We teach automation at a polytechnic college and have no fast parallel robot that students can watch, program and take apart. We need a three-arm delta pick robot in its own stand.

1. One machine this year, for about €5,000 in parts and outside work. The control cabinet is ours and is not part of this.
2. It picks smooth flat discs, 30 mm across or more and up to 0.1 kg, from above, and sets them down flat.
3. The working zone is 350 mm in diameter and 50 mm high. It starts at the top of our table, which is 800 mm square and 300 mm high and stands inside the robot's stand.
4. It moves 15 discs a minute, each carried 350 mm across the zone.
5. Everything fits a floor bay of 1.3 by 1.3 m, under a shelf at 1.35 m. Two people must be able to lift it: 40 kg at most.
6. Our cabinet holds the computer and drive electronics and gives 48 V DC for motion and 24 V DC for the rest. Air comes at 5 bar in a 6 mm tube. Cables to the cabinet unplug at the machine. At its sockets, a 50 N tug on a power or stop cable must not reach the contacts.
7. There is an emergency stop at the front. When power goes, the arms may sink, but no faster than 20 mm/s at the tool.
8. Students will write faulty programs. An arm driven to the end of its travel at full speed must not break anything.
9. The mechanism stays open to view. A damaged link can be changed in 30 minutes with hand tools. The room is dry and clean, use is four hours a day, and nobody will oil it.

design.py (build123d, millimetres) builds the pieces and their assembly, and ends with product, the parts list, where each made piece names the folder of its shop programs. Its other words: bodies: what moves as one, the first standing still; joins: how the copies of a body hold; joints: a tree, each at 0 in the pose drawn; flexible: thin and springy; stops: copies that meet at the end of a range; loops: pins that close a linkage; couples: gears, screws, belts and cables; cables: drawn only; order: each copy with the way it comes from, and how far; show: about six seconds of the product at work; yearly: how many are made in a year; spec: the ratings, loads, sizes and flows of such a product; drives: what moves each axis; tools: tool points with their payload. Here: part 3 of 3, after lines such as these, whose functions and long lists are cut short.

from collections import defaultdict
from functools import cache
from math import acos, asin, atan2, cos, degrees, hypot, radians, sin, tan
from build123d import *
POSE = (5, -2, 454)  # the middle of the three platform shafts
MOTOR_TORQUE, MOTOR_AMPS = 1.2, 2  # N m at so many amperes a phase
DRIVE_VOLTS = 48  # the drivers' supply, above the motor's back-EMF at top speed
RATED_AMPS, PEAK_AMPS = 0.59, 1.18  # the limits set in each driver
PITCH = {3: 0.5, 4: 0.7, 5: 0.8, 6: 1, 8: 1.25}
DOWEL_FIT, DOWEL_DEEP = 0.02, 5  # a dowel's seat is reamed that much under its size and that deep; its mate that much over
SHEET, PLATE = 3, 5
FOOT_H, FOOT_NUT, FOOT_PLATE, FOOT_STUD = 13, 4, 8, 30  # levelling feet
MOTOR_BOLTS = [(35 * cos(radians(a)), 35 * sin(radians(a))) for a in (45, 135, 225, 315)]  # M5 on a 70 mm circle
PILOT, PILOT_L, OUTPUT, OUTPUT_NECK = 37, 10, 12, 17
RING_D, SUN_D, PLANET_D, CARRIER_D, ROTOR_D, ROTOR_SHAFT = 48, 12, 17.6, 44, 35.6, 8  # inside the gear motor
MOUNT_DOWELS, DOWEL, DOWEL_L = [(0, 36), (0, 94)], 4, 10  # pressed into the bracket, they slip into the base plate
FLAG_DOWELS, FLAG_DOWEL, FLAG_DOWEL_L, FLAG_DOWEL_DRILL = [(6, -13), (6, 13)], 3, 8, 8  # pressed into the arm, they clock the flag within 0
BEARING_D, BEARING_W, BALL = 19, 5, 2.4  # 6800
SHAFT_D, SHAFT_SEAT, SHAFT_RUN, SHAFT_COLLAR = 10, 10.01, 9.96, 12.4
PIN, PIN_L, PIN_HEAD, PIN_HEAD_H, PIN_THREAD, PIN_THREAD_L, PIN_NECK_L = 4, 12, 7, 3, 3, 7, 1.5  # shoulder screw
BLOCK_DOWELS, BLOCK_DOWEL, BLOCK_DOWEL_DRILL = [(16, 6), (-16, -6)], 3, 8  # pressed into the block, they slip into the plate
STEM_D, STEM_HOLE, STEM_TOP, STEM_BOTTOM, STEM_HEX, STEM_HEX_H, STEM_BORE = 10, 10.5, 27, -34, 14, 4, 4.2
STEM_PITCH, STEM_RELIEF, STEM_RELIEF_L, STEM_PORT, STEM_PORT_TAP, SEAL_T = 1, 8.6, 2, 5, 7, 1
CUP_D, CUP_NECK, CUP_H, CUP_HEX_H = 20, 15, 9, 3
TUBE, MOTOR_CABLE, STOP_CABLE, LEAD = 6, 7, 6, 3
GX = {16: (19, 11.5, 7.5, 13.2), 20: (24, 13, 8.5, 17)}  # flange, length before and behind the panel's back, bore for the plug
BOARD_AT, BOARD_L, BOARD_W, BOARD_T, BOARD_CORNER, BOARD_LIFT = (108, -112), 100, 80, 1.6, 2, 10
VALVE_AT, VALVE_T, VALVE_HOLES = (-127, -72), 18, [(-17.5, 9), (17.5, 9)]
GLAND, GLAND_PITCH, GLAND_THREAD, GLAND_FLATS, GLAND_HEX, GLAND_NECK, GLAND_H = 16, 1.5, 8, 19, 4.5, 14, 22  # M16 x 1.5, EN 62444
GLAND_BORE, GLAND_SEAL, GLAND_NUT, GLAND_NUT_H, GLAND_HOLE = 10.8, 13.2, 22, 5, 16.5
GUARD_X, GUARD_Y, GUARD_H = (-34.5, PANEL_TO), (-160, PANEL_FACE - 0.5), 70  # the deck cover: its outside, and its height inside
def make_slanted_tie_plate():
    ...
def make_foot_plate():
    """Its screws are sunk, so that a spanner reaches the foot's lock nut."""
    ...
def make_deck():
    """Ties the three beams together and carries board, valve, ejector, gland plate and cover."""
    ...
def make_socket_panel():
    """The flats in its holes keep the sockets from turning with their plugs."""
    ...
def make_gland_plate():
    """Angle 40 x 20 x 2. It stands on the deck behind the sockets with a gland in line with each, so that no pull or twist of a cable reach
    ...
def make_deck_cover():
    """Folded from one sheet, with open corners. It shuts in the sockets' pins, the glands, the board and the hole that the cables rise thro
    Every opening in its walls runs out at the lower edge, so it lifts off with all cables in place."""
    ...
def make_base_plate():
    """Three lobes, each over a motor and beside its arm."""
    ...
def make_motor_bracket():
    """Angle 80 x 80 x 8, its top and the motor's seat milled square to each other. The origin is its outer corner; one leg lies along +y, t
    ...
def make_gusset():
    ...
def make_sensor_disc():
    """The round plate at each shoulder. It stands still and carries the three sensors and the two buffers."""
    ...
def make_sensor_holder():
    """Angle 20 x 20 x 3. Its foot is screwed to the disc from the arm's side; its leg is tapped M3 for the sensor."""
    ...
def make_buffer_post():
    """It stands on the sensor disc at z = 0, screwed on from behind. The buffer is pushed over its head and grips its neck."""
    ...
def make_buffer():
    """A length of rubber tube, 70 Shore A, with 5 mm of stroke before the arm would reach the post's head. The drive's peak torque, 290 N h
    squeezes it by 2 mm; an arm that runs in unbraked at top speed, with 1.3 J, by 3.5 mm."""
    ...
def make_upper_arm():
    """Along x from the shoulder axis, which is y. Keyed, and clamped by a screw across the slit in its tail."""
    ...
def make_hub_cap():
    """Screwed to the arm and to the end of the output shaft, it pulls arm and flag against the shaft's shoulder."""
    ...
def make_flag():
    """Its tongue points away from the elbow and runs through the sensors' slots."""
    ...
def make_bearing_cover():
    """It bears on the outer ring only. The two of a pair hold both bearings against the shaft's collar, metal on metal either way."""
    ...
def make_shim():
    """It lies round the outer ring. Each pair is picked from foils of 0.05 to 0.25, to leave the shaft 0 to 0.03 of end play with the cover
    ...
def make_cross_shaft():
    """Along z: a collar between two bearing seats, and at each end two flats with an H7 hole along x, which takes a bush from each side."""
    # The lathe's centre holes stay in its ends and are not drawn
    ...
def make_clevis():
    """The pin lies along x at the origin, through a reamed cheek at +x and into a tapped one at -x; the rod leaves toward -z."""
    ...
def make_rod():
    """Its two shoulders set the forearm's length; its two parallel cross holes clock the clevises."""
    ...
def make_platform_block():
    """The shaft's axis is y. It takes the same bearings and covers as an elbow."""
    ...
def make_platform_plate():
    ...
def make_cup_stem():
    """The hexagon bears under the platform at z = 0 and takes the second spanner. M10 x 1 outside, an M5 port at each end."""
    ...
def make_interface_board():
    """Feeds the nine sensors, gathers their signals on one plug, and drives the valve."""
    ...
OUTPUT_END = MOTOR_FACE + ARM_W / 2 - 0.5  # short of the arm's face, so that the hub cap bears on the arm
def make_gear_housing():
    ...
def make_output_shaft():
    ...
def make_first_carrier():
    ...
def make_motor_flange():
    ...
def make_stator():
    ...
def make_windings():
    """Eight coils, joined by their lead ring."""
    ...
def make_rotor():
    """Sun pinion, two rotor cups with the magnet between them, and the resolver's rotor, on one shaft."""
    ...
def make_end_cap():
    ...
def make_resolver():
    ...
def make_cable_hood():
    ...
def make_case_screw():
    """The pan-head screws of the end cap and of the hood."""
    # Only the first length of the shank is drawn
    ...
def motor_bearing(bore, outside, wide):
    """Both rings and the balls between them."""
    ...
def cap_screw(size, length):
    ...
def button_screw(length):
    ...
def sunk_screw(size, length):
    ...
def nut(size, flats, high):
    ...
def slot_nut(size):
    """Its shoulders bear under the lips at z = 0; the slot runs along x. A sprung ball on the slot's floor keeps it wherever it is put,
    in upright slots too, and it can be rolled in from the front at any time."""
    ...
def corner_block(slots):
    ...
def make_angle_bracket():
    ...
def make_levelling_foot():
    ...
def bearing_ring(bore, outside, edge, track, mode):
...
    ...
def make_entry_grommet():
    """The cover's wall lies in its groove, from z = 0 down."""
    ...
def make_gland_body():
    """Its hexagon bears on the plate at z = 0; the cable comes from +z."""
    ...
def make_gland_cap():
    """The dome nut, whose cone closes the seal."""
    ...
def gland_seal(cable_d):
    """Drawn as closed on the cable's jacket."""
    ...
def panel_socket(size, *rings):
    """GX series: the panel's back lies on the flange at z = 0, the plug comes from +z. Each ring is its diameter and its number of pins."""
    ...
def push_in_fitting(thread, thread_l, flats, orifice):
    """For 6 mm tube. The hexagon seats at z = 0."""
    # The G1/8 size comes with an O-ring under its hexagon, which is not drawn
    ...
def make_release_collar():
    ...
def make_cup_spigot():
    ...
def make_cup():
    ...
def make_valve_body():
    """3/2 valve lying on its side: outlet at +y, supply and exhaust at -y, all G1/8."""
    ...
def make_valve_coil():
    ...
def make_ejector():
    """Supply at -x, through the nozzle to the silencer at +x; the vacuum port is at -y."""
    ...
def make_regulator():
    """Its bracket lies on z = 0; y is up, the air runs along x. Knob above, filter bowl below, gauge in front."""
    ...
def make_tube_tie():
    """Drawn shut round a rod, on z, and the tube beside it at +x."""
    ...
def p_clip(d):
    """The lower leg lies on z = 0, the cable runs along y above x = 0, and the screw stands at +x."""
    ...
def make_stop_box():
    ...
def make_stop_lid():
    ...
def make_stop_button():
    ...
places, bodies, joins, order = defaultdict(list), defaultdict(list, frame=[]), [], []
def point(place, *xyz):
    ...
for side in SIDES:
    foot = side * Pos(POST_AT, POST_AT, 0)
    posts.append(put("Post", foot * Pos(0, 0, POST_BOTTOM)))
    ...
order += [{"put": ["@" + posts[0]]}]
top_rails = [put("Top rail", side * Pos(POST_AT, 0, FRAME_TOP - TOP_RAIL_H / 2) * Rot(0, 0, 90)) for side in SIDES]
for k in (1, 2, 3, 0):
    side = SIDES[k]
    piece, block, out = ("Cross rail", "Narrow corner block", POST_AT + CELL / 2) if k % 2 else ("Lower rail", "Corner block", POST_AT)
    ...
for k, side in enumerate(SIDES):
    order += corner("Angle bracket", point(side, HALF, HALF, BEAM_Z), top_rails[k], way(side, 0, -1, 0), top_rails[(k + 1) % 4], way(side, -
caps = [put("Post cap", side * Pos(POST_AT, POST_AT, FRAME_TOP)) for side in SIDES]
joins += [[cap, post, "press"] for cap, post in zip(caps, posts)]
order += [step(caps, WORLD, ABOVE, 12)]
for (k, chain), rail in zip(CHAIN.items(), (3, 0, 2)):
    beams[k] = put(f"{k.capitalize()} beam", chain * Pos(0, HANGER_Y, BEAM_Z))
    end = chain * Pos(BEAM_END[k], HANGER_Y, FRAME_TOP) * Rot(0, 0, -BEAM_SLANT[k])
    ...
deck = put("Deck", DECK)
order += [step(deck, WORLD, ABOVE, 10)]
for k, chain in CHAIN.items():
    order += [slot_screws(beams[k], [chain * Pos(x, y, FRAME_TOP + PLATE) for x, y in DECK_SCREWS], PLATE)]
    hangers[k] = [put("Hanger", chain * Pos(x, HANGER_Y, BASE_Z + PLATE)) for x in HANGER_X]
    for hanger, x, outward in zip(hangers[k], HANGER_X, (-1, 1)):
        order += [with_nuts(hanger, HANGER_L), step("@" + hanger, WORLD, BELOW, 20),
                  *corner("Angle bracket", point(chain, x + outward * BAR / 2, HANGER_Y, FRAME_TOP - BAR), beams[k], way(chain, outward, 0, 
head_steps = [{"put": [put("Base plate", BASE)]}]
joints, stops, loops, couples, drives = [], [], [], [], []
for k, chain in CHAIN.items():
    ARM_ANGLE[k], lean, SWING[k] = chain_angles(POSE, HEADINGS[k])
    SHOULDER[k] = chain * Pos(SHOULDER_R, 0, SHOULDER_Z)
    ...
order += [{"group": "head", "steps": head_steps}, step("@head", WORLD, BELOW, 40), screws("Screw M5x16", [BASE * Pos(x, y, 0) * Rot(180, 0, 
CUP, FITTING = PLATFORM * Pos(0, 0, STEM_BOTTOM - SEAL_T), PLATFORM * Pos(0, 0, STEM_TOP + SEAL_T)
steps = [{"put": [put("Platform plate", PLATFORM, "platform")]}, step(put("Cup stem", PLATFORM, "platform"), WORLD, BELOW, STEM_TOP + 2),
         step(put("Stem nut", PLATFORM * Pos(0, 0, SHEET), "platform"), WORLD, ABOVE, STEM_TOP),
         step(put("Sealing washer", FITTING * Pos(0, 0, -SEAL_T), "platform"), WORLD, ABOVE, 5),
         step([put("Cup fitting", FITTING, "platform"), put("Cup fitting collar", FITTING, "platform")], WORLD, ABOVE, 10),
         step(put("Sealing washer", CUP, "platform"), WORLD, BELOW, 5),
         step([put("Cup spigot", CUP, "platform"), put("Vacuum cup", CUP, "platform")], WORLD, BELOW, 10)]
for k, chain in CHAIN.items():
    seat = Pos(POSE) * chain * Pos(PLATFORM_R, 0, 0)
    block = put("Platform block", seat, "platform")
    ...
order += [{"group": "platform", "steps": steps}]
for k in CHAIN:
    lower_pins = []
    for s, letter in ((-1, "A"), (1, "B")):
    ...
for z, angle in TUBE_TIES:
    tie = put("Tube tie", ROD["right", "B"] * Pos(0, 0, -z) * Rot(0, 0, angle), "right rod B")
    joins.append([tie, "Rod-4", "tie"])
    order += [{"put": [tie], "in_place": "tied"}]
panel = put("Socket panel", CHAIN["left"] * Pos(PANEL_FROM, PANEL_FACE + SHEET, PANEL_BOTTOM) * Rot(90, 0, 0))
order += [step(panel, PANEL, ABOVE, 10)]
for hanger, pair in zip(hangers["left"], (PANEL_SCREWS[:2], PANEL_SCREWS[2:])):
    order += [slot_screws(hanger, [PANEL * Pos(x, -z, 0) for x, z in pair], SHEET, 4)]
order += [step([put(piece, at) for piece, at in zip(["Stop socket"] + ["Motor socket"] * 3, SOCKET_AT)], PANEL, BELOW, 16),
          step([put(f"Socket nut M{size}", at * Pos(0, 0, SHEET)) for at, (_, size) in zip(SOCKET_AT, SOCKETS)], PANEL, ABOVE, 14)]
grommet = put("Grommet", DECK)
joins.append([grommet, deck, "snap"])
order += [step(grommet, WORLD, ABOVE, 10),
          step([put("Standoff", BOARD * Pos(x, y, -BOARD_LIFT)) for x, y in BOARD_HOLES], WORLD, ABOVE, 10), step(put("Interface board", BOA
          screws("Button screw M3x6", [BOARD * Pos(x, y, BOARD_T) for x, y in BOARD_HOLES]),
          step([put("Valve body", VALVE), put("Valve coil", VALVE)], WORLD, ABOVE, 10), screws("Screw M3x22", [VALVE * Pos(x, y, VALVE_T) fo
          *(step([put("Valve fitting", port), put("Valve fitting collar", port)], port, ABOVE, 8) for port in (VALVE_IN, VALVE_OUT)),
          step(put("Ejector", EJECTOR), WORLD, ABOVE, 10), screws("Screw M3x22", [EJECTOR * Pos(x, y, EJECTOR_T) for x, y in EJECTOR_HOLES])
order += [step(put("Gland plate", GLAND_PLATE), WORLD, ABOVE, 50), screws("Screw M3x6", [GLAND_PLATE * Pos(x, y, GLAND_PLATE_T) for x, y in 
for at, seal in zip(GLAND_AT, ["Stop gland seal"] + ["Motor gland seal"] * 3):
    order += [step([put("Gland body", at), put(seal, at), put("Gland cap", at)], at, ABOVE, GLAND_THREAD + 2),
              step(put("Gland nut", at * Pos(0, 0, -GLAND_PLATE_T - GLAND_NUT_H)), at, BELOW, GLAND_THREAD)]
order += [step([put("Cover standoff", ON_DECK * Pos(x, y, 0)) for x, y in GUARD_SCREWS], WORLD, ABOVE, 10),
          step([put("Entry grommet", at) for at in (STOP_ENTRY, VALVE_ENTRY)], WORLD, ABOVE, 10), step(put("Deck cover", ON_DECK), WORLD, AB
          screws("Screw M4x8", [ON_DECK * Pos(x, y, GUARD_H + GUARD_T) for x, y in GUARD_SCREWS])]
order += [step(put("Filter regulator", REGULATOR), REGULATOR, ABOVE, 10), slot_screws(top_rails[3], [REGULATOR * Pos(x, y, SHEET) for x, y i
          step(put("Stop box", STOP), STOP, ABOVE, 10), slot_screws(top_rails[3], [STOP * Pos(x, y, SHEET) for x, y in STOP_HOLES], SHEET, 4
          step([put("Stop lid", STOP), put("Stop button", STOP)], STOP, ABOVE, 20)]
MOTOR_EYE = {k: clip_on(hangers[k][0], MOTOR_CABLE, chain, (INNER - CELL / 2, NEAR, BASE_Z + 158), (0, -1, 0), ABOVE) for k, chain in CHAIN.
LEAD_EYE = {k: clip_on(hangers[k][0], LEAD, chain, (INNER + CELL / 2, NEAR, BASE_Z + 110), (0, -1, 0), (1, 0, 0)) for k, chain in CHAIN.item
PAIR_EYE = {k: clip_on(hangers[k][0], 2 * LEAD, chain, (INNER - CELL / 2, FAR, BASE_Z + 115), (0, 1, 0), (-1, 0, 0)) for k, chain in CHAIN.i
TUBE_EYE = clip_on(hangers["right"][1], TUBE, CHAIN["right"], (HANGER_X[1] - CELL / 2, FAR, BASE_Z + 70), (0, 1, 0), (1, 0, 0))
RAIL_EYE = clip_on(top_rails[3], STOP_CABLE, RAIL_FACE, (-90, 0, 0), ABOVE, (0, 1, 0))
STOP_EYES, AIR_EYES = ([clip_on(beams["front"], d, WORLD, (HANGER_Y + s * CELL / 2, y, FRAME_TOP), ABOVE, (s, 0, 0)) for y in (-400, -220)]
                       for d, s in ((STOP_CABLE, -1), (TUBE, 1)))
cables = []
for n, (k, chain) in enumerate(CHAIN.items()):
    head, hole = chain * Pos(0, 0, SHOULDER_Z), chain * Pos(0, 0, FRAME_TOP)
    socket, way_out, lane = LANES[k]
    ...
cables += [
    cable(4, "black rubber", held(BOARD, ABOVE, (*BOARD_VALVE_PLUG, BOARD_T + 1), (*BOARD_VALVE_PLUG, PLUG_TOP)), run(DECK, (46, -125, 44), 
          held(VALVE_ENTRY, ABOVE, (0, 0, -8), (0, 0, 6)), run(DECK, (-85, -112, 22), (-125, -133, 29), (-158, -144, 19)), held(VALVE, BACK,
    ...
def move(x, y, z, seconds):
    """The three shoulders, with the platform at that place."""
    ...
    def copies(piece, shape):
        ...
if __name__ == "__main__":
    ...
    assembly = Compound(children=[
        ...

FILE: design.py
        *copies("Slanted tie plate", make_slanted_tie_plate()),  # Slanted tie plate
        *copies("Foot plate", make_foot_plate()),  # Foot plate
        *copies("Deck", make_deck()),  # Deck
        *copies("Socket panel", make_socket_panel()),  # Socket panel
        *copies("Gland plate", make_gland_plate()),  # Gland plate
        *copies("Deck cover", make_deck_cover()),  # Deck cover
        *copies("Base plate", make_base_plate()),  # Base plate
        *copies("Motor bracket", make_motor_bracket()),  # Motor bracket
        *copies("Gusset", make_gusset()),  # Gusset
        *copies("Sensor disc", make_sensor_disc()),  # Sensor disc
        *copies("Sensor holder", make_sensor_holder()),  # Sensor holder
        *copies("Buffer post", make_buffer_post()),  # Buffer post
        *copies("Buffer", make_buffer()),  # Buffer
        *copies("Upper arm", make_upper_arm()),  # Upper arm
        *copies("Hub cap", make_hub_cap()),  # Hub cap
        *copies("Flag", make_flag()),  # Flag
        *copies("Bearing cover", make_bearing_cover()),  # Bearing cover
        *copies("Shim", make_shim()),  # Shim
        *copies("Cross shaft", make_cross_shaft()),  # Cross shaft
        *copies("Clevis", make_clevis()),  # Clevis
        *copies("Rod", make_rod()),  # Rod
        *copies("Platform block", make_platform_block()),  # Platform block
        *copies("Platform plate", make_platform_plate()),  # Platform plate
        *copies("Cup stem", make_cup_stem()),  # Cup stem
        *copies("Interface board", make_interface_board()),  # Interface board
        *copies("Gear housing", make_gear_housing()),  # Gear housing
        *copies("Output shaft", make_output_shaft()),  # Output shaft
        *copies("Output bearing", motor_bearing(OUTPUT_NECK, 30, 7)),  # Output bearing
        *copies("First carrier", make_first_carrier()),  # First carrier
        *copies("Motor flange", make_motor_flange()),  # Motor flange
        *copies("Stator", make_stator()),  # Stator
        *copies("Windings", make_windings()),  # Windings
        *copies("Rotor", make_rotor()),  # Rotor
        *copies("Rotor bearing", motor_bearing(ROTOR_SHAFT, 22, 7)),  # Rotor bearing
        *copies("End cap", make_end_cap()),  # End cap
        *copies("Resolver", make_resolver()),  # Resolver
        *copies("Cable hood", make_cable_hood()),  # Cable hood
        *copies("Case screw", make_case_screw()),  # Case screw
        *copies("Photo sensor", make_photo_sensor()),  # Photo sensor
        *copies("Key", make_key()),  # Key
        *copies("Dowel", dowel(DOWEL, DOWEL_L)),  # Dowel
        *copies("Block dowel", dowel(BLOCK_DOWEL, DOWEL_DEEP + SHEET)),  # Block dowel
        *copies("Flag dowel", dowel(FLAG_DOWEL, FLAG_DOWEL_L)),  # Flag dowel
        *copies("Bearing inner ring", bearing_ring(SHAFT_D, 12.9, SHAFT_D, BALL + 0.06, Mode.SUBTRACT)),  # Bearing inner ring
        *copies("Bearing outer ring", bearing_ring(13.4, BEARING_D, BEARING_D, BALL, Mode.ADD)),  # Bearing outer ring

        *copies("Flanged bush", make_bush()),  # Flanged bush
        *copies("Hinge pin", make_hinge_pin()),  # Hinge pin
        *copies("Pin nut", nut(PIN_THREAD, 5.5, 2.4)),  # Pin nut
        *copies("Rod pin", make_rod_pin()),  # Rod pin
        *copies("Corner block", corner_block(2)),  # Corner block
        *copies("Narrow corner block", corner_block(1)),  # Narrow corner block
        *copies("Angle bracket", make_angle_bracket()),  # Angle bracket
        *copies("Post cap", make_post_cap()),  # Post cap
        *copies("Levelling foot", make_levelling_foot()),  # Levelling foot
        *copies("Foot nut", nut(8, 13, FOOT_NUT)),  # Foot nut
        *copies("Slot nut M5", slot_nut(5)),  # Slot nut M5
        *copies("Slot nut M4", slot_nut(4)),  # Slot nut M4
        *copies("Screw M6x35", cap_screw(6, 35)),  # Screw M6x35
        *copies("Sunk screw M5x20", sunk_screw(5, 20)),  # Sunk screw M5x20
        *copies("Sunk screw M5x10", sunk_screw(5, 10)),  # Sunk screw M5x10
        *copies("Screw M5x16", cap_screw(5, 16)),  # Screw M5x16
        *copies("Screw M5x10", cap_screw(5, 10)),  # Screw M5x10
        *copies("Screw M5x8", cap_screw(5, 8)),  # Screw M5x8
        *copies("Screw M4x12", cap_screw(4, 12)),  # Screw M4x12
        *copies("Screw M4x8", cap_screw(4, 8)),  # Screw M4x8
        *copies("Screw M3x22", cap_screw(3, 22)),  # Screw M3x22
        *copies("Screw M3x10", cap_screw(3, 10)),  # Screw M3x10
        *copies("Screw M3x6", cap_screw(3, 6)),  # Screw M3x6
        *copies("Black screw M4x12", cap_screw(4, 12)),  # Black screw M4x12
        *copies("Black screw M3x12", cap_screw(3, 12)),  # Black screw M3x12
        *copies("Black screw M3x10", cap_screw(3, 10)),  # Black screw M3x10
        *copies("Button screw M3x6", button_screw(6)),  # Button screw M3x6
        *copies("Button screw M3x10", button_screw(10)),  # Button screw M3x10
        *copies("Stem nut", nut(STEM_D, 16, 5)),  # Stem nut
        *copies("Sealing washer", make_sealing_washer()),  # Sealing washer
        *copies("Cup fitting", push_in_fitting(STEM_PORT, 4, 12, 2.5)),  # Cup fitting
        *copies("Cup fitting collar", make_release_collar()),  # Cup fitting collar
        *copies("Cup spigot", make_cup_spigot()),  # Cup spigot
        *copies("Vacuum cup", make_cup()),  # Vacuum cup
        *copies("Tube tie", make_tube_tie()),  # Tube tie
        *copies("Clip 3", p_clip(LEAD)),  # Clip 3
        *copies("Clip 6", p_clip(TUBE)),  # Clip 6
        *copies("Clip 7", p_clip(MOTOR_CABLE)),  # Clip 7
        *copies("Valve body", make_valve_body()),  # Valve body
        *copies("Valve coil", make_valve_coil()),  # Valve coil
        *copies("Valve fitting", push_in_fitting(9.73, 6, 13, 4.5)),  # Valve fitting
        *copies("Valve fitting collar", make_release_collar()),  # Valve fitting collar
        *copies("Ejector", make_ejector()),  # Ejector
        *copies("Filter regulator", make_regulator()),  # Filter regulator
        *copies("Standoff", standoff(3, 5.5, BOARD_LIFT)),  # Standoff
        *copies("Cover standoff", standoff(4, 7, GUARD_H)),  # Cover standoff
        *copies("Grommet", make_grommet()),  # Grommet
        *copies("Entry grommet", make_entry_grommet()),  # Entry grommet
        *copies("Gland body", make_gland_body()),  # Gland body
        *copies("Gland cap", make_gland_cap()),  # Gland cap
        *copies("Motor gland seal", gland_seal(MOTOR_CABLE)),  # Motor gland seal
        *copies("Stop gland seal", gland_seal(STOP_CABLE)),  # Stop gland seal
        *copies("Gland nut", nut(GLAND, GLAND_NUT, GLAND_NUT_H)),  # Gland nut
        *copies("Motor socket", panel_socket(20, (12, 9), (4.6, 3))),  # Motor socket
        *copies("Stop socket", panel_socket(16, (7.6, 4))),  # Stop socket
        *copies("Socket nut M16", nut(16, 18, 2)),  # Socket nut M16
        *copies("Socket nut M20", nut(20, 23, 2)),  # Socket nut M20
        *copies("Stop box", make_stop_box()),  # Stop box
        *copies("Stop lid", make_stop_lid()),  # Stop lid
        *copies("Stop button", make_stop_button()),  # Stop button
    ])


def made(name, material, finish="aluminium", **more):
    return {name: {"folder": name.lower().replace(" ", "_"), "material": material, "finish": finish, **more}}


def bought(name, sold_as, material, finish, grams, *threads, **more):
    return {name: {"bought": sold_as, "material": material, "finish": finish, "grams": grams, **({"threads": list(threads)} if threads else {}), **more}}


def thread(male, d, start, end, pitch=None):
    return {"male": male, "d": d, "pitch": pitch or PITCH[d], "from": list(start), "to": list(end)}


EXTRUDED, BILLET, STRONG, ROLLED = "aluminium 6063-T6", "aluminium 6061-T6", "aluminium 7075-T6", "aluminium 5052-H32"
GEAR_MOTOR = (f"closed-loop stepper motor 60 mm, {DRIVE_VOLTS} V {MOTOR_AMPS} A, {MOTOR_TORQUE} N m, with resolver and planetary gearbox 25:1, 8 N m, 16 N m peak, "
              f"current limited to {PEAK_AMPS} A")
VALVE_UNIT = "pneumatic solenoid valve 3/2, G1/8, 24 V DC 2.5 W, closed at rest"
STOP_UNIT = "emergency stop box 68 x 68 with cable gland, latching mushroom head, 2 NC, 240 V 3 A"
GLAND_UNIT = "strain-relief cable gland M16 x 1.5 for 5 to 10 mm cable, nylon, without sealing ring, grips 70 N"
CUP_UNIT = "vacuum suction pad 20 mm with a 15 mm neck, nitrile, on an M5 spigot, 11 N"
SMALL_FITTING, LARGE_FITTING = (f"push-in pneumatic fitting {port}, 6 mm tube, straight, 10 bar" for port in ("M5", "G1/8"))

product = {
    "name": "Three-arm delta pick robot",
    "yearly": 1,
    "pieces": {
        **made("Post", EXTRUDED), **made("Top rail", EXTRUDED), **made("Lower rail", EXTRUDED), **made("Cross rail", EXTRUDED), **made("Hanger", EXTRUDED),
        **made("Front beam", EXTRUDED), **made("Right beam", EXTRUDED), **made("Left beam", EXTRUDED),
        **made("Square tie plate", ROLLED), **made("Slanted tie plate", ROLLED), **made("Foot plate", ROLLED), **made("Deck", ROLLED), **made("Socket panel", ROLLED),
        **made("Gland plate", EXTRUDED), **made("Deck cover", ROLLED),
        **made("Base plate", ROLLED), **made("Motor bracket", BILLET), **made("Gusset", ROLLED), **made("Sensor disc", ROLLED), **made("Sensor holder", EXTRUDED),
        **made("Upper arm", BILLET), **made("Hub cap", "free-cutting steel 11SMnPb30", "blackened steel"), **made("Flag", "steel DC01", "blackened steel"),
        **made("Buffer post", "free-cutting steel 11SMnPb30", "zinc steel"), **made("Buffer", "rubber NBR", "light grey rubber"),
        **made("Bearing cover", ROLLED), **made("Shim", "stainless steel 304", "stainless steel"), **made("Cross shaft", STRONG), **made("Clevis", BILLET), **made("Rod", STRONG),
        **made("Platform block", BILLET), **made("Platform plate", ROLLED), **made("Cup stem", "brass C360", "nickel"), **made("Interface board", "FR4", "green plastic"),
        **bought("Gear housing", GEAR_MOTOR, "steel", "black paint", 500, *[thread(False, 5, (x, y, 0), (x, y, -10)) for x, y in MOTOR_BOLTS]),
        **bought("Output shaft", GEAR_MOTOR, "steel", "bright steel", 200, thread(False, 4, (0, 0, OUTPUT_END), (0, 0, OUTPUT_END - 10))),
        **bought("Output bearing", GEAR_MOTOR, "steel", "bright steel", 18), **bought("First carrier", GEAR_MOTOR, "steel", "bright steel", 130),
        **bought("Motor flange", GEAR_MOTOR, "aluminium", "aluminium", 80), **bought("Stator", GEAR_MOTOR, "electrical steel", "black paint", 300),
        **bought("Windings", GEAR_MOTOR, "copper", "copper", 80), **bought("Rotor", GEAR_MOTOR, "steel", "bright steel", 200),
        **bought("Rotor bearing", GEAR_MOTOR, "steel", "bright steel", 12), **bought("End cap", GEAR_MOTOR, "aluminium", "aluminium", 120),
        **bought("Resolver", GEAR_MOTOR, "electrical steel", "dark grey paint", 35), **bought("Cable hood", GEAR_MOTOR, "pa6", "black plastic", 8),
        **bought("Case screw", GEAR_MOTOR, "steel", "zinc steel", 0.5),
        **bought("Photo sensor", "slotted photo sensor, 5 mm gap, 5 to 24 V 15 mA, NPN, with keyed plug", "pbt", "black plastic", 4),
        **bought("Key", "parallel key DIN6885 A 4 x 4 x 16, steel C45", "steel C45", "bright steel", 1.9),
        "Dowel": {"bought": "ISO2338 4x10"}, "Block dowel": {"bought": "ISO2338 3x8"}, "Flag dowel": {"bought": "ISO2338 3x8"},
        "Bearing inner ring": {"bought": "BEARING 6800"}, "Bearing outer ring": {"bought": "BEARING 6800"},
        **bought("Flanged bush", "flanged plain bush 4 x 5.5 x 3, flange 9.5, plastic", "filled pa6 with solid lubricant", "dark grey plastic", 0.1),
        **bought("Hinge pin", "shoulder screw 4 x 12, M3, stainless steel", "stainless steel", "stainless steel", 2.3,
                 thread(True, PIN_THREAD, (0, 0, -PIN_NECK_L), (0, 0, -PIN_THREAD_L))),
        "Pin nut": {"bought": "ISO4032 M3"},
        **bought("Rod pin", "slotted spring pin ISO 8752 3 x 16, heavy duty, 6.32 kN", "spring steel", "bright steel", 0.53, flexible=True),
        **bought("Corner block", "extruded corner bracket 45 x 45 x 38 for 20-series profile, 4 holes", "aluminium", "aluminium", 68),
        **bought("Narrow corner block", "extruded corner bracket 45 x 45 x 18 for 20-series profile, 2 holes", "aluminium", "aluminium", 32),
        **bought("Angle bracket", "ribbed angle bracket 30 x 30 x 38 for 20-series profile, 4 holes", "aluminium", "aluminium", 30),
        **bought("Post cap", "profile end cap 40 x 40 for 20-series profile, 4 pegs", "pp", "black plastic", 4.7),
        **bought("Levelling foot", "levelling foot, fixed base M8 x 30, base 30, 100 kg", "zinc steel", "black plastic", 17, thread(True, 8, (0, 0, 0), (0, 0, FOOT_STUD))),
        "Foot nut": {"bought": "ISO4035 M8"}, "Stem nut": {"bought": "ISO4035 M10x1"}, "Sealing washer": {"bought": "NYLON M5"},
        **bought("Slot nut M5", "T-slot nut for profile 20, slot 6, M5, drop-in with ball, steel", "mild steel", "zinc steel", 2.2, thread(False, 5, (0, 0, 0.8), (0, 0, -3.2))),
        **bought("Slot nut M4", "T-slot nut for profile 20, slot 6, M4, drop-in with ball, steel", "mild steel", "zinc steel", 2.4, thread(False, 4, (0, 0, 0.8), (0, 0, -3.2))),
        **{piece: {"bought": "ISO4762 " + piece.split()[-1], "finish": "stainless steel"} for piece in places if piece.startswith("Screw")},
        **{piece: {"bought": "ISO4762 " + piece.split()[-1], "finish": "blackened steel"} for piece in places if piece.startswith("Black screw")},
        **{piece: {"bought": "ISO10642 " + piece.split()[-1], "finish": "stainless steel"} for piece in places if piece.startswith("Sunk screw")},
        "Button screw M3x6": {"bought": "ISO7380 M3x6", "finish": "blackened steel"}, "Button screw M3x10": {"bought": "ISO7380 M3x10", "finish": "stainless steel"},
        **bought("Cup fitting", SMALL_FITTING, "brass", "nickel", 10.8, thread(True, 5, (0, 0, 0), (0, 0, -4))), **bought("Cup fitting collar", SMALL_FITTING, "pom", "black plastic", 0.3),
        **bought("Cup spigot", CUP_UNIT, "brass", "nickel", 2.1, thread(True, 5, (0, 0, 0), (0, 0, 6))), **bought("Vacuum cup", CUP_UNIT, "nitrile rubber", "black rubber", 1.4),
        **bought("Tube tie", "cable tie 2.5 x 100, nylon, 80 N", "pa6", "white plastic", 0.2, flexible=True),
        **{f"Clip {d}": {"bought": f"nylon P-clip {d} mm, 10 wide, M4, black", "material": "pa6", "finish": "black plastic", "grams": grams, "flexible": True}
           for d, grams in ((LEAD, 0.5), (TUBE, 0.65), (MOTOR_CABLE, 0.7))},
        **bought("Valve body", VALVE_UNIT, "aluminium", "aluminium", 51,
                 *[thread(False, 9.73, (x, s * 13.5, VALVE_T / 2), (x, s * 5.5, VALVE_T / 2), 0.907) for x, s in ((0, 1), (-8, -1), (8, -1))]),
        **bought("Valve coil", VALVE_UNIT, "pa6 over copper", "black plastic", 55),
        **bought("Valve fitting", LARGE_FITTING, "brass", "nickel", 14.1, thread(True, 9.73, (0, 0, 0), (0, 0, -6), 0.907)),
        **bought("Valve fitting collar", LARGE_FITTING, "pom", "black plastic", 0.3),
        **bought("Ejector", "vacuum ejector, nozzle 1 mm, 6 mm push-in ports, with suction filter and silencer, 85 kPa", "pbt", "light grey plastic", 30),
        **bought("Filter regulator", "compressed-air filter regulator, 6 mm push-in ports, 7 bar, with gauge and bracket", "aluminium", "light grey paint", 140),
        **bought("Standoff", "male-female hexagon standoff M3 x 10 + 6, 5.5 across flats, brass", "brass", "brass", 2,
                 thread(True, 3, (0, 0, 0), (0, 0, -6)), thread(False, 3, (0, 0, BOARD_LIFT), (0, 0, BOARD_LIFT - 6))),
        **bought("Cover standoff", "male-female hexagon standoff M4 x 70 + 8, 7 across flats, brass", "brass", "brass", 25,
                 thread(True, 4, (0, 0, 0), (0, 0, -8)), thread(False, 4, (0, 0, GUARD_H), (0, 0, GUARD_H - 8))),
        **bought("Grommet", "rubber grommet strip for 5 mm plate, cut to line a 60 mm hole", "rubber", "black rubber", 4),
        **bought("Entry grommet", "rubber grommet for a 12 mm hole, 12 x 8, 2 mm panel", "rubber", "black rubber", 0.95, flexible=True),
        **bought("Gland body", GLAND_UNIT, "pa6", "grey plastic", 2.6, thread(True, GLAND, (0, 0, 0), (0, 0, -GLAND_THREAD), GLAND_PITCH)),
        **bought("Gland cap", GLAND_UNIT, "pa6", "grey plastic", 2.1),
        **bought("Motor gland seal", GLAND_UNIT, "nitrile rubber", "black rubber", 1.6), **bought("Stop gland seal", GLAND_UNIT, "nitrile rubber", "black rubber", 1.6),
        **bought("Gland nut", "lock nut M16 x 1.5, 22 across flats, nylon", "pa6", "grey plastic", 1.3, thread(False, GLAND, (0, 0, 0), (0, 0, GLAND_NUT_H), GLAND_PITCH)),
        **bought("Motor socket", "GX aviation connector, 20 mm panel socket with two flats, 12 pins, 125 V, 5 A", "zinc alloy, nickel plated", "nickel", 19.5, thread(True, 20, (0, 0, 0), (0, 0, GX[20][1]), 1)),
        **bought("Stop socket", "GX aviation connector, 16 mm panel socket with two flats, 4 pins, 125 V, 5 A", "zinc alloy, nickel plated", "nickel", 11.3, thread(True, 16, (0, 0, 0), (0, 0, GX[16][1]), 1)),
        **bought("Socket nut M16", "panel nut M16 x 1, 18 across flats", "brass", "nickel", 1.4, thread(False, 16, (0, 0, 0), (0, 0, 2), 1)),
        **bought("Socket nut M20", "panel nut M20 x 1, 23 across flats", "brass", "nickel", 2.4, thread(False, 20, (0, 0, 0), (0, 0, 2), 1)),
        **bought("Stop box", STOP_UNIT, "abs", "grey plastic", 50), **bought("Stop lid", STOP_UNIT, "abs", "yellow plastic", 30), **bought("Stop button", STOP_UNIT, "pa6", "red plastic", 60),
    },
    "bodies": {body: [] if body == "frame" else names for body, names in bodies.items()},
    # The stem nut and all screws of the drives, arms and platform go in with medium threadlocker, which the joins leave out
    "joins": joins,
    "joints": joints,
    "stops": stops,
    "loops": loops,
    "couples": couples,
    "drives": drives,
    "tools": [{"on": "Vacuum cup-1", "at": point(CUP, 0, 0, -CUP_HEX_H - CUP_H), "payload_kg": 0.1}],
    "cables": cables,
    "order": order,
    "show": [move(-200, -60, 430, 0.7), move(-200, -60, 370, 0.35), move(-200, -60, 370, 0.2), move(-200, -60, 430, 0.3),
             move(200, 60, 430, 0.9), move(200, 60, 370, 0.35), move(200, 60, 430, 0.35),
             move(0, -200, 430, 0.6), move(0, -200, 370, 0.35), move(0, -200, 430, 0.35),
             move(0, 220, 430, 0.8), move(0, 220, 370, 0.35), move(0, 220, 430, 0.35), move(*POSE, 0.6)],
    "spec": {"grams": 34000, "volts": DRIVE_VOLTS,
             "flows": [{"of": "air", "bar": 0.85, "in": point(FITTING, 0, 0, 1), "out": point(CUP, 0, 0, -7), "bore": 2}]},
}
